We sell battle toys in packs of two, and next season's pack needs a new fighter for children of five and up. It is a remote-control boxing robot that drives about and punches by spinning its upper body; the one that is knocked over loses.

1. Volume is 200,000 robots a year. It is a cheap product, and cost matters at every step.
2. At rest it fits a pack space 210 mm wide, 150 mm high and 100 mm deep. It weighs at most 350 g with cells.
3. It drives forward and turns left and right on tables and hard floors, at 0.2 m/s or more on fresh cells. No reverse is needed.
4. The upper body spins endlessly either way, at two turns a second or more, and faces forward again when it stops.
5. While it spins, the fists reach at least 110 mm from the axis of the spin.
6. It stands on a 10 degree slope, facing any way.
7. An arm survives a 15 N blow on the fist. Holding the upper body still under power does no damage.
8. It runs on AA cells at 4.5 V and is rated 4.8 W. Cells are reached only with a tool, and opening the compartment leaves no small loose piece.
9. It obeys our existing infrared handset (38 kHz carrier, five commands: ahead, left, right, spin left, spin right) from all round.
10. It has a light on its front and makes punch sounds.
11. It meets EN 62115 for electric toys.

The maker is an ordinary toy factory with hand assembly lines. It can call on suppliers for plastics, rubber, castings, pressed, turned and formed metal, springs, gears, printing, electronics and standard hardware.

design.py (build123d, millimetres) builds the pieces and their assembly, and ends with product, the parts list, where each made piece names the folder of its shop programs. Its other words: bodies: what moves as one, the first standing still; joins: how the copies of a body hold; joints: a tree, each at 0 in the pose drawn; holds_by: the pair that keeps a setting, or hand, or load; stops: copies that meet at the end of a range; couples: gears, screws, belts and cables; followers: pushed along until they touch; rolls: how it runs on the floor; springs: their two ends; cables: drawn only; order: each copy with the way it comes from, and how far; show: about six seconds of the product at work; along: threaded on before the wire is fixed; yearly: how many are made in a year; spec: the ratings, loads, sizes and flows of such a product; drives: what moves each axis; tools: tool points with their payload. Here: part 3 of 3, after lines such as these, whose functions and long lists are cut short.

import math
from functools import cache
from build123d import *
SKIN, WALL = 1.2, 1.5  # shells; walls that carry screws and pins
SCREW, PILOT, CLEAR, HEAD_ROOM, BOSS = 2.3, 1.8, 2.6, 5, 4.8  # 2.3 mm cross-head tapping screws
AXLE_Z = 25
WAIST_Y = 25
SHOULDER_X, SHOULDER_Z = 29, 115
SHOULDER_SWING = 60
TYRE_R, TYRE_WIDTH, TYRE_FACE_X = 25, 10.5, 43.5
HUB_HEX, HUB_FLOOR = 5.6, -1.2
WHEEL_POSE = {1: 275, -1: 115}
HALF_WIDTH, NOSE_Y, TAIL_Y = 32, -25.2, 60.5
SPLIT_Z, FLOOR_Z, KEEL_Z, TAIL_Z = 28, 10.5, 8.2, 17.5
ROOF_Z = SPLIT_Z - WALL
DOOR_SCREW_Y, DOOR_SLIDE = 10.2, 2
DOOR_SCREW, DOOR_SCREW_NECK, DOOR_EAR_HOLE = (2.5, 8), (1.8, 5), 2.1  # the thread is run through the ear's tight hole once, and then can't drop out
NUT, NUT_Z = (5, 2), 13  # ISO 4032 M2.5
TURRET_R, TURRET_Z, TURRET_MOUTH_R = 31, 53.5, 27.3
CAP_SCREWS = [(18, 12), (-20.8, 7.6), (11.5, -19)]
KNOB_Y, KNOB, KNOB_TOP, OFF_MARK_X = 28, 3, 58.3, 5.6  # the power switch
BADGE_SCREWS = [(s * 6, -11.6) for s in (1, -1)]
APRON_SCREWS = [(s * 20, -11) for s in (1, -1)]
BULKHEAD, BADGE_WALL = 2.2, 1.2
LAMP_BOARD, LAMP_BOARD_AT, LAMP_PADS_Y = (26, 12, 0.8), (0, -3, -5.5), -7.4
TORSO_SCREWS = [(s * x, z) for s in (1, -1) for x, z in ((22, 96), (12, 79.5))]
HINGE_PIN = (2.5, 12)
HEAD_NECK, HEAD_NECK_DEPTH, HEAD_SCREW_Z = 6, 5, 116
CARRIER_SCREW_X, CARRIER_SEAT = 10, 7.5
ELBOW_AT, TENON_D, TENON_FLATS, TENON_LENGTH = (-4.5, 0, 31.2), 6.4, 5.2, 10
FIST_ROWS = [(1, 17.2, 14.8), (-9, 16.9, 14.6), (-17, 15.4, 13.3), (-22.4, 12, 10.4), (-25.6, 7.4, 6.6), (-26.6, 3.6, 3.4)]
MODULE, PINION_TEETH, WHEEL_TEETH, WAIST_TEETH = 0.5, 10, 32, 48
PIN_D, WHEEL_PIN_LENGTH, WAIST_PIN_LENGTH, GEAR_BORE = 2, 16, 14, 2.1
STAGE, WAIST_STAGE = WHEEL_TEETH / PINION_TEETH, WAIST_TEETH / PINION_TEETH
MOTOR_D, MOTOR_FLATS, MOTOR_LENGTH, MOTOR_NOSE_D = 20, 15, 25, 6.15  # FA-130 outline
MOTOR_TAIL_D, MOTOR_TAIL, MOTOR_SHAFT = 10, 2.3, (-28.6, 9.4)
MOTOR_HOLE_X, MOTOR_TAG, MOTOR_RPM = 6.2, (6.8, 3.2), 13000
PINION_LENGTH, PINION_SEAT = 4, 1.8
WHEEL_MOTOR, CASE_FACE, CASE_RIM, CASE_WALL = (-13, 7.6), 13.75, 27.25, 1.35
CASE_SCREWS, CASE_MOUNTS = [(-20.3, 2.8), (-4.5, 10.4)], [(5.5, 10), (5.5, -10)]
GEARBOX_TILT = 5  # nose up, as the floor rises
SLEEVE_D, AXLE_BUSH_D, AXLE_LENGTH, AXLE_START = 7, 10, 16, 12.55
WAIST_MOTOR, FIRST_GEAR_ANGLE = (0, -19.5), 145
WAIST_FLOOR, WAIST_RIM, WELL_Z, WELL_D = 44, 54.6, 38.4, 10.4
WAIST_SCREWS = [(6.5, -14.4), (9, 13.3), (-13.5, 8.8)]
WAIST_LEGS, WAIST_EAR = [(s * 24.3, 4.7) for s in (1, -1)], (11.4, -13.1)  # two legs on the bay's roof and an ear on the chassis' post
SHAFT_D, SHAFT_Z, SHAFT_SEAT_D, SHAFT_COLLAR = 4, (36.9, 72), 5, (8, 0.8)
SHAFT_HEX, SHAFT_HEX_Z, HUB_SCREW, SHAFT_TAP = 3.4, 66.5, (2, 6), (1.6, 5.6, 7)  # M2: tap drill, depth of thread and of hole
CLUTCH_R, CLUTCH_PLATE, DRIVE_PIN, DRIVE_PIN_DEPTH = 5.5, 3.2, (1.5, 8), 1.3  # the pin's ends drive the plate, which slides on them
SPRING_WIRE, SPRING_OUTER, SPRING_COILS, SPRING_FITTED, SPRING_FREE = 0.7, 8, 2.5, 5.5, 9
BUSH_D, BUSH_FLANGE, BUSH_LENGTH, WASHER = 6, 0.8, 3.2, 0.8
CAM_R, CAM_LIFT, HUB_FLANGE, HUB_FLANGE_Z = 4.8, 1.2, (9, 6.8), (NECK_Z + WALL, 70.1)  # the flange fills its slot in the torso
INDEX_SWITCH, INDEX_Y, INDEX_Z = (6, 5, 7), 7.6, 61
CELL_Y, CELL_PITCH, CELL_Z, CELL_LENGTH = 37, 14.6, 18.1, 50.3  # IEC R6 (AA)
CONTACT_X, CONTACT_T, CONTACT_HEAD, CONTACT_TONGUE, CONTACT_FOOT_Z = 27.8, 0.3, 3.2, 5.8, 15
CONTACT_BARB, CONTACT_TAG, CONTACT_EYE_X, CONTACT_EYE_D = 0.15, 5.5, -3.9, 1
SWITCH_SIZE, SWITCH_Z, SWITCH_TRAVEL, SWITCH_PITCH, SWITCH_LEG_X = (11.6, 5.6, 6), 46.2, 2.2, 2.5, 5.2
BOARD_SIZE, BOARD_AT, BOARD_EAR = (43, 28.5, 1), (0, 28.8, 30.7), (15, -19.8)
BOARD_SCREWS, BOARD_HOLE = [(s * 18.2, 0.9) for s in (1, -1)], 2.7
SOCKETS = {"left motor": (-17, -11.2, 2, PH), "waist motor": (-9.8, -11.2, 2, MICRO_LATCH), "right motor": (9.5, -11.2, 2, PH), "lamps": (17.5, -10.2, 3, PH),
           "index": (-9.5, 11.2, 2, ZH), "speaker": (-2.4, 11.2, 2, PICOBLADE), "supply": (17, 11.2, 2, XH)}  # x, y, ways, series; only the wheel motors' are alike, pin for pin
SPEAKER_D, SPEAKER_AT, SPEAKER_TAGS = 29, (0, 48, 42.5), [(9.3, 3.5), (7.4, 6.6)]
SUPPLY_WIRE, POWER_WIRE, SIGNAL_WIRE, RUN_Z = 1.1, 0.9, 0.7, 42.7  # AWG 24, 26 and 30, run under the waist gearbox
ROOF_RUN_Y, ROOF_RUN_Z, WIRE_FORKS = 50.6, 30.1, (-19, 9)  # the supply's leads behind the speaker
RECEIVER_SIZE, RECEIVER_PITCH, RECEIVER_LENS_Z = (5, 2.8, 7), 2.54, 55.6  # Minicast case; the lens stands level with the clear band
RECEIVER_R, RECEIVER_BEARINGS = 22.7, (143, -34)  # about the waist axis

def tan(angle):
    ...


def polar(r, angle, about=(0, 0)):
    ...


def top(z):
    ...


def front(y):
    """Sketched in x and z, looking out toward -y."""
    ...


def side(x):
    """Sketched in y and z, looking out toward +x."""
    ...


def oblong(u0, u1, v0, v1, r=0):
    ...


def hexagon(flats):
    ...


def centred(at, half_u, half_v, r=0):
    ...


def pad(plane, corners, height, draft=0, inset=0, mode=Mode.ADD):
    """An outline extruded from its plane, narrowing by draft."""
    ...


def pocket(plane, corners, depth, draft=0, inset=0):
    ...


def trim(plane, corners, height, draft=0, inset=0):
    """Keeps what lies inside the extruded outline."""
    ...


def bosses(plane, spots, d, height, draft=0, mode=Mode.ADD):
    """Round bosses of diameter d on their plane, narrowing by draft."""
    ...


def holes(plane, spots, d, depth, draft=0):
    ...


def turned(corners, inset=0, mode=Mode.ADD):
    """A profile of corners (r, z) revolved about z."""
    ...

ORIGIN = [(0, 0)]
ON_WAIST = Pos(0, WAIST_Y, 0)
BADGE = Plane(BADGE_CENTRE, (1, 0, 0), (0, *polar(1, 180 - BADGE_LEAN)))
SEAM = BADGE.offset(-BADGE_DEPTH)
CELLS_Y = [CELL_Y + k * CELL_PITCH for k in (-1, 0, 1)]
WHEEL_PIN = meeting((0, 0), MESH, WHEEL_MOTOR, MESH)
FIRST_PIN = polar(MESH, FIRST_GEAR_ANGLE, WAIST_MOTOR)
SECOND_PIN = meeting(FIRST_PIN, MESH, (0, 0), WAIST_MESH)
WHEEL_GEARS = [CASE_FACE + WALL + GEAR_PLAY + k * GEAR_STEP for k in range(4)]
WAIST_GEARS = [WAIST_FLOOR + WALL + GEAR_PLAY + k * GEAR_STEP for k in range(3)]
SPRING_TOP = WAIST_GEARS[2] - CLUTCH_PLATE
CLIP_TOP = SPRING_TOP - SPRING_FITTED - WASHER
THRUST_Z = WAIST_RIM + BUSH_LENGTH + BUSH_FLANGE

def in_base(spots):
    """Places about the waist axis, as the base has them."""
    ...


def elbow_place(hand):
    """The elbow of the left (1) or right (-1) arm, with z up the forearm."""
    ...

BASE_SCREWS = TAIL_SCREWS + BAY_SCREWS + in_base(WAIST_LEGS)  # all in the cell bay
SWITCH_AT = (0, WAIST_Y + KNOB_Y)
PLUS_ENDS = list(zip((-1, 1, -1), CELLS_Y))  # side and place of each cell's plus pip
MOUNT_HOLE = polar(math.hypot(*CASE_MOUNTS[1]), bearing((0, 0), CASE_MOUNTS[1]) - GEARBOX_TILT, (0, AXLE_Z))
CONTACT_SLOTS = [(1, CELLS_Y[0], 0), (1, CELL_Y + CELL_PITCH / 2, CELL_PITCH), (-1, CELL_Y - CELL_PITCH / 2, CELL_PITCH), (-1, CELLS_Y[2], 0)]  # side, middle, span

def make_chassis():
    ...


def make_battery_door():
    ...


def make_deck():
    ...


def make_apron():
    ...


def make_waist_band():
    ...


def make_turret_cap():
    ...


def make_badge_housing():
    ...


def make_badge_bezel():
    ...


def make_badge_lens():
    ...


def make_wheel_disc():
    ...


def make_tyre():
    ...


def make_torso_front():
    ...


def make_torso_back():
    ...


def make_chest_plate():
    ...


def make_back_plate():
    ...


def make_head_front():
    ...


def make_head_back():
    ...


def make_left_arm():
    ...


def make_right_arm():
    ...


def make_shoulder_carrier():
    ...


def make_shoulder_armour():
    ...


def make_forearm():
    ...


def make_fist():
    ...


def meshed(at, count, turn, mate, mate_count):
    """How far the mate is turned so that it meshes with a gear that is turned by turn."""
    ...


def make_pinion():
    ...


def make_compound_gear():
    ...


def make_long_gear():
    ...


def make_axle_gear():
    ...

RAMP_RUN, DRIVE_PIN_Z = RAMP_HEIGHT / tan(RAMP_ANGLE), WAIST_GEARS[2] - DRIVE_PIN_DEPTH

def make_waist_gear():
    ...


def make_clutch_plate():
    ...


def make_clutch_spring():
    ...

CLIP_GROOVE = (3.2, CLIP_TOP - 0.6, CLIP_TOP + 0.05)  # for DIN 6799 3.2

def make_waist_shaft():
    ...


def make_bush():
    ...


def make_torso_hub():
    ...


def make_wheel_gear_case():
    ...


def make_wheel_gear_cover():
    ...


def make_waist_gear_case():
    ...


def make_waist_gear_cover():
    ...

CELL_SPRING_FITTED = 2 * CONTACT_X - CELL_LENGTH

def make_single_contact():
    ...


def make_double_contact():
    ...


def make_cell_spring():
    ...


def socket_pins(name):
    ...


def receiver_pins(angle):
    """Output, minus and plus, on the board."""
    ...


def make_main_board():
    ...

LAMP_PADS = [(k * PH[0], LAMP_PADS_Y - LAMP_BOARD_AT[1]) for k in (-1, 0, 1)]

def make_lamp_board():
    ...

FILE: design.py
# ======================================================================== bought parts
def make_motor_can():
    with BuildPart() as can:
        bosses(top(0), ORIGIN, MOTOR_D, -MOTOR_LENGTH)
        trim(top(0), oblong(-MOTOR_D, MOTOR_D, -MOTOR_FLATS / 2, MOTOR_FLATS / 2), -MOTOR_LENGTH)
        bosses(top(0), ORIGIN, MOTOR_NOSE_D, 1.6)
        bosses(top(-MOTOR_LENGTH), ORIGIN, MOTOR_TAIL_D, -MOTOR_TAIL)
        for s in (1, -1):
            pad(top(-MOTOR_LENGTH), oblong(MOTOR_TAG[0] - 0.2, MOTOR_TAG[0] + 0.2, s * MOTOR_TAG[1] - 0.7, s * MOTOR_TAG[1] + 0.7), -1.8)
        holes(top(0), [(s * MOTOR_HOLE_X, 0) for s in (1, -1)], 1.6, -1.5)
        holes(top(1.6), ORIGIN, PIN_D + 0.06, -MOTOR_LENGTH - MOTOR_TAIL - 1.6)
    return can.part


def make_motor_rotor():
    with BuildPart() as shaft:
        bosses(top(MOTOR_SHAFT[0]), ORIGIN, PIN_D, MOTOR_SHAFT[1] - MOTOR_SHAFT[0])
        chamfer(shaft.edges().filter_by(GeomType.CIRCLE), 0.2)
    return shaft.part


def make_cell():
    with BuildPart() as cell:
        turned([(0, 0), (6.75, 0), (7.15, 0.5), (7.15, 48.6), (6.75, 49.1), (2.55, 49.1), (2.55, CELL_LENGTH), (0, CELL_LENGTH)])
    return cell.part


def cross_head(shank, d, height):
    """A pan head with its cross recess, on a shank of corners (r, z)."""
    with BuildPart() as screw:
        turned([*shank, (d / 2, 0), (d / 2, 0.5 * height), (0.31 * d, height), (0, height)])
        for slot in (centred((0, 0), 0.27 * d, 0.3), centred((0, 0), 0.3, 0.27 * d)):
            pocket(top(height), slot, -0.6 * height, 10)
    return screw.part


def tapping_screw(length):
    return cross_head([(0, -length), (0.25, -length), (SCREW / 2, 1.84 - length), (SCREW / 2, 0)], 4.4, 1.9)


def make_hub_screw():
    d, length = HUB_SCREW
    return cross_head([(0, -length), (d / 2 - 0.25, -length), (d / 2, 0.25 - length), (d / 2, 0)], 4, 1.6)


def make_door_screw():
    (d, length), (neck, neck_length) = DOOR_SCREW, DOOR_SCREW_NECK
    return cross_head([(0, -length), (d / 2 - 0.3, -length), (d / 2, 0.3 - length), (d / 2, -neck_length), (neck / 2, -neck_length), (neck / 2, 0)], 5, 2.1)


def make_nut():
    with BuildPart() as nut:
        pad(top(0), hexagon(NUT[0]), NUT[1])
        turned([(0, 0), (2.5, 0), (2.9, 0.3), (2.9, NUT[1] - 0.3), (2.5, NUT[1]), (0, NUT[1])], mode=Mode.INTERSECT)
        holes(top(0), ORIGIN, DOOR_SCREW[0], NUT[1])
    return nut.part


def dowel(d, length):
    with BuildPart() as pin:
        bosses(top(0), ORIGIN, d, length)
        chamfer(pin.edges().filter_by(GeomType.CIRCLE), d / 10)
    return pin.part


def make_washer():
    with BuildPart() as washer:
        bosses(top(0), ORIGIN, 9, WASHER)
        holes(top(0), ORIGIN, 4.3, WASHER)
    return washer.part


def make_clip():
    with BuildPart() as clip:
        bosses(top(0), ORIGIN, 7, 0.6)
        holes(top(0), ORIGIN, CLIP_GROOVE[0], 0.6)
        pocket(top(0), oblong(0, 4, -1.35, 1.35), 0.6)
    return clip.part


def make_speaker():
    """Its cone looks along +z."""
    r = SPEAKER_D / 2
    with BuildPart() as speaker:
        turned([(0, -5), (7, -5), (7, -2.8), (r - 3.2, -2), (r, -2), (r, 0), (r - 1.5, 0), (5, -1.2), (0, -0.3)])
        for x, y in SPEAKER_TAGS:
            pad(top(-2), oblong(x - 0.8, x + 0.8, y - 0.8, y + 0.8), -0.9)
    return speaker.part


def make_receiver():
    """On its spacer, which stands on z = 0; it looks along +x."""
    width, depth, height = RECEIVER_SIZE
    lens_z = RECEIVER_LENS_Z - BOARD_AT[2] - BOARD_SIZE[2]
    foot = lens_z + 2.1 - height
    with BuildPart() as receiver:
        pad(top(0), centred((0, 0), 1, RECEIVER_PITCH + 0.8, 0.95), foot)
        pad(top(foot), centred((0, 0), depth / 2, width / 2), height)
        with Locations((depth / 2, 0, lens_z)):
            Sphere(2, arc_size1=0, rotation=(0, 90, 0), align=(Align.CENTER, Align.CENTER, Align.MIN))
    return receiver.part


def make_switch_body():
    """Its frame's two legs and its three tags point down from z = 0."""
    length, width, height = SWITCH_SIZE
    with BuildPart() as body:
        pad(top(0), centred((0, 0), length / 2, width / 2), height)
        pocket(top(height), centred((0, 0), (KNOB + SWITCH_TRAVEL) / 2, KNOB / 2 + 0.05), -2)
        bosses(top(0), [(s * SWITCH_LEG_X, 0) for s in (1, -1)], 1.2, -2.5)
        for k in (-1, 0, 1):
            pad(top(0), centred((k * SWITCH_PITCH, 0), 0.2, 0.6), -3)
    return body.part


def make_switch_slider():
    with BuildPart() as slider:
        pad(top(SWITCH_SIZE[2] - 1.95), centred((0, 0), KNOB / 2, KNOB / 2), KNOB_TOP - SWITCH_Z - SWITCH_SIZE[2] + 1.95)
        chamfer(slider.edges().group_by(Axis.Z)[-1], 0.3)
    return slider.part


def make_index_switch():
    width, depth, height = INDEX_SWITCH
    with BuildPart() as body:
        pad(top(0), oblong(-width / 2, width / 2, 0, depth), height)
        holes(front(0), [(0, INDEX_Z - WAIST_RIM - WALL)], 2.5, -3.4)
        for y in (1.2, 3.8):
            pad(top(3.6), oblong(-width / 2 - 1.5, 0, y - 0.4, y + 0.4), 0.3)
    return body.part


def make_index_plunger():
    with BuildPart() as plunger:
        turned([(0, 0), (1.2, 0, 1.1), (1.2, 4.6), (0, 4.6)])
    return plunger.part


def socket(name):
    """A header with its keyed plug."""
    _, _, ways, (pitch, height, rim, front_y, back_y, wall) = SOCKETS[name]
    half = (ways - 1) * pitch / 2 + rim
    with BuildPart() as header:
        pad(top(0), oblong(-half, half, front_y, back_y), wall)
        pad(top(wall), oblong(-half, half, front_y, back_y), height - wall, inset=0.5)
        pocket(top(2.5), centred((0, back_y), 0.5, 0.5), wall - 2.5)
    return header.part


# ======================================================================== places
def facing(plane, spot=(0, 0), way=1):
    """A place on the plane with its z along the plane's normal (1) or against it (-1)."""
    return Location(plane) * Pos(*spot) * Rot(90 - 90 * way, 0, 0)


HANDS = (1, -1)  # left, right
GEARBOX = {s: Location(Plane((0, 0, AXLE_Z), (0, *polar(1, -GEARBOX_TILT)), (s, 0, 0))) for s in HANDS}
WHEEL = {s: GEARBOX[s] * Pos(0, 0, TYRE_FACE_X) * Rot(0, 0, WHEEL_POSE[s]) for s in HANDS}
SHOULDER = {s: ON_WAIST * Pos(s * SHOULDER_X, 0, SHOULDER_Z) for s in HANDS}
PAULDRON = {s: SHOULDER[s] * Rot(0, 0, 90 - 90 * s) for s in HANDS}
FOREARM = {s: SHOULDER[s] * elbow_place(s) * Pos(-Vector(ELBOW_AT)) for s in HANDS}
TURNED = ON_WAIST * Rot(0, 0, 180)
MOTORS = [*(GEARBOX[s] * Pos(*WHEEL_MOTOR, CASE_FACE) for s in HANDS), ON_WAIST * Pos(*WAIST_MOTOR, WAIST_FLOOR) * Rot(0, 0, 180)]
SPEAKER = Location(Plane(SPEAKER_AT, (-1, 0, 0), (0, 1, 0)))
BOARD_TOP = Pos(BOARD_AT) * Pos(0, 0, BOARD_SIZE[2])
HEADERS = {name: BOARD_TOP * Pos(x, y) * Rot(0, 0, 180 * (y < 0)) for name, (x, y, *_) in SOCKETS.items()}

CONTACTS = [Location(Plane((s * (CONTACT_X + CONTACT_T), y, ROOF_Z), (0, 0, -1), (-s, 0, 0))) for s, y, _ in CONTACT_SLOTS]
CELL_SPRINGS = [Pos(-s * CONTACT_X, y, CELL_Z) * Rot(0, s * 90, 0) for s, y in PLUS_ENDS]
RECEIVERS = [BOARD_TOP * Pos(*receiver_pins(angle)[1]) * Rot(0, 0, angle) for angle in RECEIVER_BEARINGS]
SWITCH = Pos(*SWITCH_AT, SWITCH_Z)


def train(frame, centres, heights, count, turn):
    """Places of a train's compound gears and pinion, from the motor on, in mesh with its output gear."""
    places, at = [], (0, 0)
    for centre, z in zip(centres[::-1], heights[::-1]):
        turn = meshed(at, count, turn, centre, PINION_TEETH)
        places.insert(0, frame * Pos(*centre, z) * Rot(0, 0, turn))
        at, count = centre, WHEEL_TEETH
    return places


TRAINS = [*(train(GEARBOX[s], [WHEEL_MOTOR, WHEEL_PIN, (0, 0), WHEEL_PIN], [CASE_FACE + PINION_SEAT, *WHEEL_GEARS[:3]], WHEEL_TEETH, WHEEL_POSE[s]) for s in HANDS),
          train(ON_WAIST, [WAIST_MOTOR, FIRST_PIN, SECOND_PIN], [WAIST_FLOOR + PINION_SEAT, *WAIST_GEARS[:2]], WAIST_TEETH, 0)]

if __name__ == "__main__":
    screw, short_screw, long_screw = tapping_screw(8), tapping_screw(6), tapping_screw(10)
    disc, tyre, axle_gear, axle = make_wheel_disc(), make_tyre(), make_axle_gear(), dowel(PIN_D, AXLE_LENGTH)
    case, cover, gear, long_gear, pinion = make_wheel_gear_case(), make_wheel_gear_cover(), make_compound_gear(), make_long_gear(), make_pinion()
    can, rotor, wheel_pin, waist_pin, hinge_pin = make_motor_can(), make_motor_rotor(), dowel(PIN_D, WHEEL_PIN_LENGTH), dowel(PIN_D, WAIST_PIN_LENGTH), dowel(*HINGE_PIN)
    bush, washer, cell, single, double = make_bush(), make_washer(), make_cell(), make_single_contact(), make_double_contact()
    carrier, armour, forearm, fist = make_shoulder_carrier(), make_shoulder_armour(), make_forearm(), make_fist()
    two_way, receiver, cell_spring = socket("left motor"), make_receiver(), make_cell_spring()
    assembly = Compound(children=[
        Location() * make_chassis(),  # Chassis-1
        Location() * make_deck(),  # Deck-1
        Location() * make_apron(),  # Apron-1
        Location() * make_battery_door(),  # Battery door-1
        ON_WAIST * make_waist_band(),  # Waist band-1
        ON_WAIST * make_turret_cap(),  # Turret cap-1
        Location(BADGE) * make_badge_housing(),  # Badge housing-1
        Location(BADGE) * make_badge_bezel(),  # Badge bezel-1
        Location(BADGE) * make_badge_lens(),  # Badge lens-1
        Location(BADGE) * Pos(LAMP_BOARD_AT) * make_lamp_board(),  # Lamp board-1
        *[WHEEL[s] * disc for s in HANDS],  # Wheel disc
        *[WHEEL[s] * tyre for s in HANDS],  # Tyre
        *[WHEEL[s] * Pos(0, 0, WHEEL_GEARS[3] - TYRE_FACE_X) * axle_gear for s in HANDS],  # Axle gear
        *[WHEEL[s] * Pos(0, 0, AXLE_START - TYRE_FACE_X) * axle for s in HANDS],  # Wheel axle
        *[WHEEL[s] * Pos(0, 0, HUB_FLOOR + WALL) * screw for s in HANDS],  # Wheel screw
        *[GEARBOX[s] * case for s in HANDS],  # Wheel gear case
        *[GEARBOX[s] * cover for s in HANDS],  # Wheel gear cover
        *[place * can for place in MOTORS],  # Motor
        *[place * rotor for place in MOTORS],  # Motor rotor
        *[places[0] * pinion for places in TRAINS],  # Pinion
        *[place * gear for places in TRAINS for place in places[1:3]],  # Compound gear
        *[places[3] * long_gear for places in TRAINS[:2]],  # Long gear
        *[GEARBOX[s] * Pos(*WHEEL_PIN, CASE_FACE) * wheel_pin for s in HANDS],  # Wheel gear pin
        *[ON_WAIST * Pos(*at, WAIST_FLOOR) * waist_pin for at in (FIRST_PIN, SECOND_PIN)],  # Waist gear pin
        *[GEARBOX[s] * Pos(*at, CASE_RIM + SKIN) * screw for s in HANDS for at in CASE_SCREWS],  # Gearbox screw
        *[ON_WAIST * Pos(*at, WAIST_RIM + WALL) * screw for at in WAIST_SCREWS],  # Gearbox screw
        *[facing(side(s * (HALF_WIDTH - 0.19)), MOUNT_HOLE, s) * long_screw for s in HANDS],  # Mounting screw
        ON_WAIST * make_waist_gear_case(),  # Waist gear case-1
        ON_WAIST * Pos(*WAIST_EAR, WAIST_FLOOR + WALL) * screw,  # Post screw-1
        ON_WAIST * make_waist_gear_cover(),  # Waist gear cover-1
        *[ON_WAIST * Pos(0, 0, z) * bush for z in (WELL_Z + WALL, WAIST_RIM + BUSH_LENGTH)],  # Bush
        ON_WAIST * make_waist_shaft(),  # Waist shaft-1
        ON_WAIST * Pos(0, 0, WAIST_GEARS[2]) * make_waist_gear(),  # Waist gear-1
        ON_WAIST * facing(side(-DRIVE_PIN[1] / 2), (0, DRIVE_PIN_Z)) * dowel(*DRIVE_PIN),  # Drive pin-1
        ON_WAIST * Pos(0, 0, SPRING_TOP) * make_clutch_plate(),  # Clutch plate-1
        ON_WAIST * Pos(0, 0, SPRING_TOP - SPRING_FITTED) * make_clutch_spring(),  # Clutch spring-1
        *[ON_WAIST * Pos(0, 0, z) * washer for z in (CLIP_TOP, THRUST_Z)],  # Washer
        ON_WAIST * Pos(0, 0, CLIP_GROOVE[1]) * make_clip(),  # Clip-1
        ON_WAIST * Pos(0, INDEX_Y, WAIST_RIM + WALL) * make_index_switch(),  # Index switch-1
        ON_WAIST * Pos(0, CAM_R + CAM_LIFT + 0.01, INDEX_Z) * Rot(-90, 0, 0) * make_index_plunger(),  # Index plunger-1
        Pos(BOARD_AT) * make_main_board(),  # Main board-1
        *[HEADERS[name] * two_way for name in ("left motor", "right motor")],  # Two-way plug
        HEADERS["waist motor"] * socket("waist motor"),  # Waist plug-1
        HEADERS["index"] * socket("index"),  # Index plug-1
        HEADERS["speaker"] * socket("speaker"),  # Speaker plug-1
        HEADERS["lamps"] * socket("lamps"),  # Three-way plug-1
        HEADERS["supply"] * socket("supply"),  # Supply plug-1
        *[BOARD_TOP * Pos(*at) * short_screw for at in BOARD_SCREWS],  # Board screw
        SPEAKER * make_speaker(),  # Speaker-1
        *[place * receiver for place in RECEIVERS],  # Receiver
        SWITCH * make_switch_body(),  # Power switch-1
        SWITCH * Pos(-SWITCH_TRAVEL / 2, 0) * make_switch_slider(),  # Switch slider-1
        *[CONTACTS[k] * single for k in (0, 3)],  # Single contact
        *[CONTACTS[k] * double for k in (1, 2)],  # Double contact
        *[place * cell_spring for place in CELL_SPRINGS],  # Cell spring
        *[place * Pos(0, 0, CELL_SPRING_FITTED) * cell for place in CELL_SPRINGS],  # Cell
        Pos(0, DOOR_SCREW_Y, NUT_Z) * make_nut(),  # Door nut-1
        facing(top(KEEL_Z), (0, DOOR_SCREW_Y), -1) * make_door_screw(),  # Door screw-1
        *[facing(top(ROOF_Z), at, -1) * screw for at in BASE_SCREWS],  # Base screw
        *[facing(top(TURRET_Z - SKIN), at, -1) * screw for at in in_base(CAP_SCREWS)],  # Deck screw
        *[facing(SEAM.offset(-BULKHEAD), at, -1) * screw for at in BADGE_SCREWS + APRON_SCREWS],  # Deck screw
        ON_WAIST * make_torso_hub(),  # Torso hub-1
        ON_WAIST * Pos(0, 0, SHAFT_Z[1] + SKIN) * make_hub_screw(),  # Hub screw-1
        ON_WAIST * make_torso_front(),  # Torso front-1
        TURNED * make_torso_back(),  # Torso back-1
        ON_WAIST * make_chest_plate(),  # Chest plate-1
        TURNED * make_back_plate(),  # Back plate-1
        ON_WAIST * make_head_front(),  # Head front-1
        TURNED * make_head_back(),  # Head back-1
        *[TURNED * facing(front(-WALL), at) * screw for at in TORSO_SCREWS + [(0, HEAD_SCREW_Z)]],  # Torso screw
        *[SHOULDER[s] * facing(front(HINGE_PIN[1] / 2)) * hinge_pin for s in HANDS],  # Hinge pin
        SHOULDER[1] * make_left_arm(),  # Left arm-1
        SHOULDER[-1] * make_right_arm(),  # Right arm-1
        *[PAULDRON[s] * carrier for s in HANDS],  # Shoulder carrier
        *[PAULDRON[s] * armour for s in HANDS],  # Shoulder armour
        *[FOREARM[s] * forearm for s in HANDS],  # Forearm
        *[FOREARM[s] * fist for s in HANDS],  # Fist
        *[PAULDRON[s] * Pos(CARRIER_SCREW_X, 0, CARRIER_SEAT + WALL) * screw for s in HANDS],  # Arm screw
    ])


# ======================================================================== product
def copies(name, *numbers):
    return [f"{name}-{n}" for n in numbers]


def spot(place, *local):
    return [round(v, 3) for v in (place * Pos(*local)).position]


def made(name, material, finish):
    return {name: {"folder": name.lower().replace(" ", "_"), "material": material, "finish": finish}}


def step(names, way=None, travel=40):
    return {"put": [names] if isinstance(names, str) else names, **({"from": list(way), "travel": travel} if way else {})}


def lead(colour, d, *corners):
    """One wire in the base: straight runs, and a bend of three diameters' radius at each corner."""
    points = [Vector(p) for p in corners]
    ways = [(b - a).normalized() for a, b in zip(points, points[1:])]
    through = [(points[0], ways[0])]
    for corner, before, after in zip(points[1:], ways, ways[1:]):
        reach = 3.1 * d * tan(before.get_angle(after) / 2)
        through += [(corner - before * reach, before), (corner + after * reach, after)]
    through.append((points[-1], ways[-1]))
    return {"d": d, "finish": f"{colour} plastic", "through": [["base", [round(v, 2) for v in at], [round(v, 3) for v in way]] for at, way in through]}


def plug(name, pin, z=RUN_Z):
    """A wire's last corner, over its plug, and its end in the plug."""
    x, y, top_z = spot(BOARD_TOP, *socket_pins(name)[pin], SOCKETS[name][3][1])
    return [(x, y, z), (x, y, top_z)]


def motor_tag(motor, s):
    return spot(MOTORS[motor], MOTOR_TAG[0] + 0.2, s * MOTOR_TAG[1], -MOTOR_LENGTH - 0.9)


def lamp_lead(k):
    """From a pad of the lamp board, out through the bulkhead, and in a loop over the left gearbox that lets the deck lift 45."""
    (x, y), z = LAMP_PADS[k], 48.4 - k
    end, corner = (spot(Location(BADGE), x, y + LAMP_BOARD_AT[1], depth) for depth in (LAMP_BOARD_AT[2], -15.9 + 1.2 * k))
    return [end, corner, (25, corner[1], z), (25, 3, z), (14.8, 3, z), (14.8, 15.4, z), *plug("lamps", k, z)]


def index_tag(y):
    return (-INDEX_SWITCH[0] / 2 - 1.5, WAIST_Y + INDEX_Y + y, WAIST_RIM + WALL + 3.75)


def switch_pin(k):
    return spot(SWITCH, k * SWITCH_PITCH, 0, -3)


def contact_tag(k):
    return spot(CONTACTS[k], CONTACT_EYE_X + 0.3, 0, CONTACT_T)


BLACK, GREEN, SILVER, SMOKE, WHITE = "#17171a plastic", "#8fdc3c plastic", "#a9adb5 plastic", "#3d3a40 translucent plastic", "white plastic"
POM, MOTOR = "acetal (POM)", "130-size brushed DC motor 4.5 V 13000 rpm, 1.25 A stalled, knurled shaft"
X, Y, Z, DOWN, AHEAD = (1, 0, 0), (0, 1, 0), (0, 0, 1), (0, 0, -1), (0, -1, 0)
OUT, IN = tuple(BADGE.z_dir), tuple(-BADGE.z_dir)
SIDES = ((1, "left", 1), (-1, "right", 2))
GEAR_NAMES = ("first", "second", "third")
WHEEL_RATIO, WAIST_RATIO = STAGE ** 4, STAGE ** 2 * WAIST_STAGE


def wheel_train(n):
    """The gears of the left (1) or right (2) wheel, from the motor on."""
    return [f"Pinion-{n}", *copies("Compound gear", 2 * n - 1, 2 * n), f"Long gear-{n}", f"Axle gear-{n}"]


def wheel_gearbox_steps(s, n):
    way, back, (pinion, *gears, output) = (s, 0, 0), (-s, 0, 0), wheel_train(n)
    return [step(f"Wheel gear case-{n}"), step([f"Motor-{n}", f"Motor rotor-{n}"], back, 50), *(step(name, way) for name in (pinion, f"Wheel gear pin-{n}", *gears)),
            {"group": f"axle {n}", "steps": [step(output), step(f"Wheel axle-{n}", back)]}, step(f"@axle {n}", way),
            step(f"Wheel gear cover-{n}", way), step(copies("Gearbox screw", 2 * n - 1, 2 * n), way)]


def along_forearm(s):
    return [round(a - b, 4) for a, b in zip(spot(FOREARM[s], 0, 0, -1), spot(FOREARM[s], 0, 0, 0))]


ARMS = {1: "Left arm-1", -1: "Right arm-1"}
ON_BOARD = [*copies("Two-way plug", 1, 2), "Waist plug-1", "Index plug-1", "Speaker plug-1", "Three-way plug-1", "Supply plug-1", *copies("Receiver", 1, 2)]
SPRUNG_CONTACTS = ("Single contact-1", "Double contact-2", "Double contact-1")  # at the minus end of each cell

product = {
    "name": "Remote-control boxing robot",
    "yearly": 200000,
    "pieces": {
        **{k: v for name in ("Chassis", "Deck", "Apron", "Battery door", "Turret cap", "Badge bezel", "Torso front", "Torso back", "Chest plate", "Back plate", "Head front", "Head back") for k, v in made(name, "ABS", BLACK).items()},
        **{k: v for name in ("Wheel disc", "Shoulder carrier", "Shoulder armour", "Fist") for k, v in made(name, "ABS", GREEN).items()},
        **made("Left arm", "PC-ABS", SILVER), **made("Right arm", "PC-ABS", SILVER), **made("Forearm", "ABS", SILVER),
        **{k: v for name in ("Wheel gear case", "Wheel gear cover", "Waist gear case", "Waist gear cover") for k, v in made(name, "ABS", "#55575c plastic").items()},
        **{k: v for name in ("Pinion", "Compound gear", "Long gear", "Axle gear", "Waist gear", "Clutch plate", "Bush") for k, v in made(name, POM, WHITE).items()},
        **made("Torso hub", POM, BLACK), **made("Waist band", "PC", SMOKE), **made("Badge housing", "PC", SMOKE), **made("Badge lens", "PC", "#b31aa6 translucent plastic"),
        **made("Tyre", "TPE", "black rubber"),
        **made("Waist shaft", "bolt steel 23MnB4", "nickel"), **made("Clutch spring", "spring steel", "spring steel"),
        **made("Single contact", "steel DC01", "nickel"), **made("Double contact", "steel DC01", "nickel"), **made("Cell spring", "spring steel", "nickel"),
        **made("Main board", "FR4", "green plastic"), **made("Lamp board", "FR4", "white plastic"),
        "Motor": {"bought": MOTOR, "material": "steel", "finish": "zinc steel", "grams": 13},
        "Motor rotor": {"bought": MOTOR, "material": "steel", "finish": "steel", "grams": 0.9},
        "Cell": {"bought": "CELL AA", "grams": 23},
        "Speaker": {"bought": "mylar speaker 29 mm 32 ohm 0.5 W", "material": "steel", "finish": "zinc steel", "grams": 4},
        "Receiver": {"bought": "infrared receiver TSOP38238 38 kHz 2.5 to 5.5 V on a nylon spacer", "material": "epoxy", "finish": "black plastic", "grams": 0.5},
        **{name: {"bought": "slide switch 3 A 6 V DC", "material": material, "finish": finish, "grams": grams} for name, material, finish, grams in (("Power switch", "steel", "zinc steel", 0.8), ("Switch slider", "PA6", BLACK, 0.08))},
        **{name: {"bought": "plunger detector switch 50 mA 12 V, spring return", "material": "PA6", "finish": finish, "grams": grams} for name, finish, grams in (("Index switch", BLACK, 0.3), ("Index plunger", WHITE, 0.02))},
        "Two-way plug": {"bought": "JST PH connector, header and plug, 2 ways 2 A", "material": "PA6", "finish": WHITE, "grams": 0.2},
        "Waist plug": {"bought": "Molex Micro-Latch connector, header and plug, 2 ways 2 A", "material": "PA6", "finish": WHITE, "grams": 0.2},
        "Index plug": {"bought": "JST ZH connector, header and plug, 2 ways 1 A", "material": "PA6", "finish": WHITE, "grams": 0.1},
        "Speaker plug": {"bought": "Molex PicoBlade connector, header and plug, 2 ways 1 A", "material": "PA6", "finish": WHITE, "grams": 0.1},
        "Three-way plug": {"bought": "JST PH connector, header and plug, 3 ways 2 A", "material": "PA6", "finish": WHITE, "grams": 0.3},
        "Supply plug": {"bought": "JST XH connector, header and plug, 2 ways 3 A", "material": "PA6", "finish": WHITE, "grams": 0.4},
        **{f"{name} screw": {"bought": "TAPPING 2.3x8"} for name in ("Wheel", "Gearbox", "Post", "Base", "Deck", "Torso", "Arm")},
        "Door screw": {"bought": "captive cross-head screw M2.5 x 8 with a necked shank", "material": "steel", "finish": "nickel", "grams": 0.45,
                       "threads": [{"male": True, "d": DOOR_SCREW[0], "pitch": 0.45, "from": [0, 0, -DOOR_SCREW_NECK[1]], "to": [0, 0, -DOOR_SCREW[1]]}]},
        "Door nut": {"bought": "ISO4032 M2.5"}, "Hub screw": {"bought": "ISO7045 M2x6"},
        "Drive pin": {"bought": "grooved pin ISO 8742 1.5 x 8", "material": "steel", "finish": "steel", "grams": 0.11},
        "Board screw": {"bought": "TAPPING 2.3x6"}, "Mounting screw": {"bought": "TAPPING 2.3x10"},
        "Wheel axle": {"bought": "ISO2338 2x16"}, "Wheel gear pin": {"bought": "ISO2338 2x16"}, "Waist gear pin": {"bought": "ISO2338 2x14"}, "Hinge pin": {"bought": "ISO2338 2.5x12"},
        "Washer": {"bought": "ISO7089 M4"}, "Clip": {"bought": "DIN6799 3.2"},
    },
    "bodies": {
        "base": ["Chassis-1"],
        **{f"{hand} wheel": [f"{name}-{n}" for name in ("Axle gear", "Wheel axle", "Wheel disc", "Tyre", "Wheel screw")] for s, hand, n in SIDES},
        **{f"{hand} {name} gear": [gear] for s, hand, n in SIDES for name, gear in zip(GEAR_NAMES, wheel_train(n)[1:])},
        **{f"{name} rotor": [f"Motor rotor-{n}", f"Pinion-{n}"] for n, name in enumerate(("left", "right", "waist"), 1)},
        "waist first gear": ["Compound gear-5"], "waist second gear": ["Compound gear-6"],
        "torso": ["Torso front-1", "Torso back-1", "Torso hub-1", "Hub screw-1", "Waist shaft-1", "Waist gear-1", "Drive pin-1", "Clutch plate-1", "Clutch spring-1", "Clip-1", "Washer-1", "Washer-2",  # the clutch's slip is no joint
                  "Head front-1", "Head back-1", "Chest plate-1", "Back plate-1", *copies("Hinge pin", 1, 2), *copies("Torso screw", 1, 2, 3, 4, 5)],
        **{f"{hand} arm": [ARMS[s], *(f"{name}-{n}" for name in ("Shoulder carrier", "Shoulder armour", "Arm screw", "Forearm", "Fist"))] for s, hand, n in SIDES},
        "index plunger": ["Index plunger-1"], "switch slider": ["Switch slider-1"],
    },
    "joins": [
        *([f"{a}-{n}", f"{b}-{n}", "press"] for n in (1, 2) for a, b in (("Wheel axle", "Axle gear"), ("Wheel gear pin", "Wheel gear case"), ("Motor", "Wheel gear case"))),
        *([f"Pinion-{n}", f"Motor rotor-{n}", "press"] for n in (1, 2, 3)),
        *([name, "Waist gear case-1", "press"] for name in ("Waist gear pin-1", "Waist gear pin-2", "Bush-1", "Motor-3")),
        *([name, "Waist gear cover-1", "press"] for name in ("Bush-2", "Index switch-1")),
        *([name, "Chassis-1", "press"] for name in (*copies("Single contact", 1, 2), *copies("Double contact", 1, 2))),  # pressed to their shoulders, and barbed
        *([name, "Main board-1", "solder"] for name in ON_BOARD),
        *([f"Cell spring-{n}", name, "solder"] for n, name in enumerate(SPRUNG_CONTACTS, 1)),
        *([f"Tyre-{n}", f"Wheel disc-{n}", "snap"] for n in (1, 2)),  # the bead holds it on; it drives by its stretch
        *([f"Shoulder armour-{n}", f"Shoulder carrier-{n}", "snap"] for n in (1, 2)),
        *([f"Forearm-{n}", other, "glue"] for s, hand, n in SIDES for other in (ARMS[s], f"Fist-{n}")),
        ["Chest plate-1", "Torso front-1", "glue"], ["Back plate-1", "Torso back-1", "glue"],
        ["Drive pin-1", "Waist shaft-1", "press"], ["Door nut-1", "Chassis-1", "press"],
    ],
    "joints": [
        *({"name": f"{hand} wheel", "type": "hinge", "on": "base", "moves": f"{hand} wheel", "at": spot(GEARBOX[s], 0, 0, CASE_RIM + SKIN), "axis": X} for s, hand, n in SIDES),
        {"name": "waist", "type": "hinge", "on": "base", "moves": "torso", "at": [0, WAIST_Y, WAIST_RIM], "axis": Z},
        *({"name": f"{hand} shoulder", "type": "hinge", "on": "torso", "moves": f"{hand} arm", "at": spot(SHOULDER[s], 0, 0, 0), "axis": [0, -s, 0], "range": [0, SHOULDER_SWING], "holds_by": "load"} for s, hand, n in SIDES),  # the spin flings the arm out, and its weight brings it back
        *({"name": f"{name} {part}", "type": "hinge", "on": "base", "moves": f"{name} {part}", "at": spot(place, 0, 0, 1), "axis": axis}
          for name, axis, places in zip(("left", "right", "waist"), (X, X, Z), TRAINS) for part, place in zip(("rotor", *(f"{g} gear" for g in GEAR_NAMES)), places)),
        {"name": "index", "type": "slide", "on": "base", "moves": "index plunger", "at": [0, WAIST_Y + INDEX_Y, INDEX_Z], "axis": AHEAD, "range": [0, CAM_LIFT + 0.05]},
        {"name": "power", "type": "slide", "on": "base", "moves": "switch slider", "at": spot(SWITCH, 0, 0, SWITCH_SIZE[2]), "axis": X, "range": [0, SWITCH_TRAVEL], "holds_by": ["Switch slider-1", "Power switch-1"]},
    ],
    "stops": [
        *({"joint": f"{hand} shoulder", "at": at, "between": [ARMS[s], "Torso front-1"]} for s, hand, n in SIDES for at in (0, SHOULDER_SWING)),
        *({"joint": "power", "at": at, "between": ["Switch slider-1", "Power switch-1"]} for at in (0, SWITCH_TRAVEL)),
    ],
    "couples": [
        *({"follows": f"{hand} {a}", "drive": f"{hand} {b}", "ratio": -STAGE, "between": wheel_train(n)[k:k + 2]} for s, hand, n in SIDES
          for k, a, b in ((3, "third gear", "wheel"), (2, "second gear", "third gear"), (1, "first gear", "second gear"), (0, "rotor", "first gear"))),
        {"follows": "waist second gear", "drive": "waist", "ratio": -WAIST_STAGE, "between": ["Compound gear-6", "Waist gear-1"]},
        {"follows": "waist first gear", "drive": "waist second gear", "ratio": -STAGE, "between": ["Compound gear-5", "Compound gear-6"]},
        {"follows": "waist rotor", "drive": "waist first gear", "ratio": -STAGE, "between": ["Pinion-3", "Compound gear-5"]},
    ],
    "followers": [{"joint": "index", "between": ["Index plunger-1", "Torso hub-1"], "toward": 1}],
    "springs": [
        {"copy": "Clutch spring-1", "from": ["torso", [0, WAIST_Y, SPRING_TOP - SPRING_FITTED]], "to": ["torso", [0, WAIST_Y, SPRING_TOP]]},  # 9 N on the clutch; it gives 0.6 more when that slips
        *({"copy": f"Cell spring-{n}", "from": ["base", spot(place, 0, 0, 0)], "to": ["base", spot(place, 0, 0, CELL_SPRING_FITTED)]} for n, place in enumerate(CELL_SPRINGS, 1)),
    ],
    "drives": [
        *({"joint": f"{hand} wheel", "by": [f"Motor-{n}", f"Motor rotor-{n}"], "rated": 0.04, "peak": 0.15, "speed": round(6 * MOTOR_RPM / WHEEL_RATIO), "brake": False} for s, hand, n in SIDES),
        {"joint": "waist", "by": ["Motor-3", "Motor rotor-3"], "rated": 0.02, "peak": 0.045, "speed": round(6 * MOTOR_RPM / WAIST_RATIO), "brake": False},  # the clutch limits the peak; all speeds are those without load
    ],
    "tools": [{"on": f"Fist-{n}", "at": spot(FOREARM[s], 0, 0, FIST_ROWS[-1][0]), "payload_kg": 0} for s, hand, n in SIDES],
    "rolls": {"along": AHEAD, "wheels": [["left wheel", "Tyre-1"], ["right wheel", "Tyre-2"]]},
    # Motor rail: three AA cells, 4.5 V, 1.1 A in use and, with the resistance of cells and fuses, 2.2 A with all three motors stalled,
    # through the 3 A power switch, AWG 24 leads and the 3 A plug "supply" to the main board's resettable fuse and polarity guard. The switch cuts every drive.
    # Logic rail: 5 mA at 0.3 V under the motor rail's peaks, behind a diode and 470 uF. The motors' pulses pause every 10 ms, so it stays over 2.7 V down to 1.05 V a cell.
    # Left and right wheel motors, 1 A stalled, forward only: a MOSFET, a flyback diode and a 0.5 A resettable fuse each; plugs "left motor" and "right motor".
    # The controller reads their back EMF in the pauses, and switches a stalled one off. A 5.6 V zener takes what they generate when the robot is pushed along.
    # Waist motor, 1 A stalled, both ways and braked: an H-bridge behind a 0.5 A resettable fuse; plug "waist motor". Its clutch slips before it stalls.
    # Speaker: a transistor; plug "speaker". Badge lamps, 2 x 10 mA: a small MOSFET each; plug "lamps". Index switch: an input; plug "index".
    # The wheel motors' plugs are alike, with plus on pin 2; every other lead's plug is of its own series or number of ways.
    # Two infrared receivers stand on the board, back to back, and share an input. No wire crosses the waist.
    # The leads are cut as drawn and plugged in from above, in the open chassis: the waist motor's with its gearbox raised, the lamps' with the deck raised.
    "cables": [
        lead("red", SUPPLY_WIRE, contact_tag(3), (-24, CELLS_Y[2], ROOF_RUN_Z), (-21, ROOF_RUN_Y, ROOF_RUN_Z), (-SWITCH_PITCH, ROOF_RUN_Y, ROOF_RUN_Z), (-SWITCH_PITCH, SWITCH_AT[1], 39), switch_pin(-1)),
        lead("red", SUPPLY_WIRE, switch_pin(0), (0, SWITCH_AT[1], 39), (2, ROOF_RUN_Y, ROOF_RUN_Z), (15.75, ROOF_RUN_Y, ROOF_RUN_Z), (15.75, ROOF_RUN_Y, 45.2), *plug("supply", 0, 45.2)),
        lead("black", SUPPLY_WIRE, contact_tag(0), (23.2, CELLS_Y[0], ROOF_RUN_Z), (23.2, CELLS_Y[0], 36.5), (20, 27.5, 39), (20, 31.5, 39), (25.5, 39, 45.2), *plug("supply", 1, 45.2)),
        lead("red", POWER_WIRE, motor_tag(0, 1), (-12.3, 2, 35.8), (-12.3, 2, RUN_Z), (-18, 9, RUN_Z), *plug("left motor", 0)),
        lead("black", POWER_WIRE, motor_tag(0, -1), (-12.3, 4.6, 29.4), (-12.3, 4.6, RUN_Z), (-16, 10.5, RUN_Z), *plug("left motor", 1)),
        lead("red", POWER_WIRE, motor_tag(1, -1), (11.8, 3, 20.6), (11.8, 3, RUN_Z), (14.6, 9.5, RUN_Z), (14.6, 14, RUN_Z), *plug("right motor", 0)),
        lead("black", POWER_WIRE, motor_tag(1, 1), (12.3, 5.4, 14.2), (12.3, 5.4, 38), (15.7, 9.5, 42.1), (15.7, 14.8, RUN_Z), *plug("right motor", 1)),
        lead("yellow", POWER_WIRE, motor_tag(2, 1), (-11, 2.3, 18.1), (-11, 8, 27), (-11, 8, RUN_Z), *plug("waist motor", 0)),
        lead("blue", POWER_WIRE, motor_tag(2, -1), (-9.6, 11.6, 18.1), (-9.6, 11.6, RUN_Z), *plug("waist motor", 1)),
        *(lead(colour, SIGNAL_WIRE, *lamp_lead(k)) for k, colour in enumerate(("orange", "red", "blue"))),
        lead("white", SIGNAL_WIRE, index_tag(1.2), (-10.6, 36, 59.8), (-10.6, 40, 50), plug("index", 0)[1]),
        lead("black", SIGNAL_WIRE, index_tag(3.8), *plug("index", 1, 59.8)),
        lead("red", SIGNAL_WIRE, spot(SPEAKER, *SPEAKER_TAGS[0], -2.9), (-8.3, 42, 46), *plug("speaker", 0, 45)),
        lead("green", SIGNAL_WIRE, spot(SPEAKER, *SPEAKER_TAGS[1], -2.9), (-6.4, 42, 49), *plug("speaker", 1, 48)),
    ],
    "order": [
        {"group": "wheel gearbox", "steps": [
            *({"group": f"{hand} gearbox", "steps": wheel_gearbox_steps(s, n)} for s, hand, n in SIDES), step("@left gearbox"), step("@right gearbox", (-1, 0, 0), 60)]},
        {"group": "waist gearbox", "steps": [
            step("Waist gear case-1"), step(["Bush-1", "Waist gear pin-1", "Waist gear pin-2"], Z), step(["Motor-3", "Motor rotor-3"], DOWN), step("Pinion-3", Z), step("Compound gear-5", Z), step("Compound gear-6", Z),
            {"group": "clutch", "steps": [step("Waist shaft-1"), step("Waist gear-1", DOWN), step("Drive pin-1", X, 20), *(step(name, DOWN) for name in ("Clutch plate-1", "Clutch spring-1", "Washer-1")), step("Clip-1", (-1, 0, 0), 20)]},
            step("@clutch", Z), step("Waist gear cover-1", Z), step("Bush-2", Z), step(copies("Gearbox screw", 5, 6, 7), Z), step(["Index switch-1", "Index plunger-1"], Z), step("Washer-2", Z)]},
        {"group": "board", "steps": [step("Main board-1"), step(ON_BOARD, Z)]},
        {"group": "badge", "steps": [step("Badge housing-1"), step("Lamp board-1", OUT), step("Badge lens-1", OUT), step("Badge bezel-1", OUT)]},
        {"group": "deck", "steps": [
            step("Deck-1"), step("Apron-1", OUT), step(copies("Deck screw", 6, 7), IN, 12), step("Waist band-1", Z), step("Turret cap-1", Z),
            step(copies("Deck screw", 1, 2, 3), DOWN), step("@badge", OUT), step(copies("Deck screw", 4, 5), IN, 12)]},
        *({"group": f"{hand} arm", "steps": [step(ARMS[s]), step(f"Forearm-{n}", along_forearm(s)), step(f"Fist-{n}", along_forearm(s), 50), step(f"Hinge pin-{n}", Y)]} for s, hand, n in SIDES),
        {"group": "head", "steps": [step("Head front-1"), step("Head back-1", Y), step("Torso screw-5", Y)]},
        *({"group": f"contact {n}", "steps": [step(name), step(f"Cell spring-{n}", (s, 0, 0))]} for n, (name, (s, y)) in enumerate(zip(SPRUNG_CONTACTS, PLUS_ENDS), 1)),
        step("Chassis-1"), step("Single contact-2", DOWN), *(step(f"@contact {n}", DOWN) for n in (1, 2, 3)), step("Door nut-1", Z), step(["Power switch-1", "Switch slider-1"], Z),
        step("@wheel gearbox", Z, 50), *(step(f"Mounting screw-{n}", (s, 0, 0)) for s, hand, n in SIDES),
        *(entry for s, hand, n in SIDES for entry in (
            {"group": f"{hand} wheel", "steps": [step(f"Wheel disc-{n}"), step(f"Tyre-{n}", (s, 0, 0))]}, step(f"@{hand} wheel", (s, 0, 0)), step(f"Wheel screw-{n}", (s, 0, 0)))),
        step("@board", Z), step(copies("Board screw", 1, 2), Z), step("Speaker-1", Z),
        step("@waist gearbox", Z, 50), step("Post screw-1", Z), step(copies("Base screw", 5, 6), DOWN),
        step("@deck", Z, 70), step(copies("Base screw", 1, 2, 3, 4), DOWN),
        step("Torso hub-1", Z), step("Hub screw-1", Z), {"put": ["Torso front-1"], "path": [[0, -8, 0], [0, 0, 40]]},  # the torso is closed round its hub, with the robot on its face in a nest
        step("@head", Y, 50), step("@left arm", Y, 70), step("@right arm", Y, 70), step("Torso back-1", Y, 50), step(copies("Torso screw", 1, 2, 3, 4), Y),
        {"put": ["Chest plate-1"], "path": [[0, -3.5, 0], [0, 0, 8], [0, -30, 0]]}, step("Back plate-1", Y), step(copies("Shoulder carrier", 1, 2), Z), step(copies("Arm screw", 1, 2), Z), step(copies("Shoulder armour", 1, 2), Z, 50),
        *(step(name, DOWN) for name in copies("Cell", 1, 2, 3)), {"put": ["Battery door-1"], "path": [[0, DOOR_SLIDE, 0], [0, 0, -25]]}, step("Door screw-1", DOWN),
    ],
    "show": [
        {"move": {"roll": 80}, "seconds": 1},
        {"move": {"waist": -60, "left shoulder": 25, "right shoulder": 25}, "seconds": 0.6},
        {"move": {"waist": 60}, "seconds": 0.6},
        {"light": True, "move": {"waist": 180, "left shoulder": 42, "right shoulder": 42}, "seconds": 0.6},
        {"move": {"waist": 1080}, "seconds": 2.2, "steady": True},
        {"move": {"left shoulder": 0, "right shoulder": 0}, "seconds": 0.5},
        {"move": {"roll": 130}, "seconds": 0.7},
    ],
    "spec": {"grams": 275, "volts": 4.5, "watts": 4.8},
}
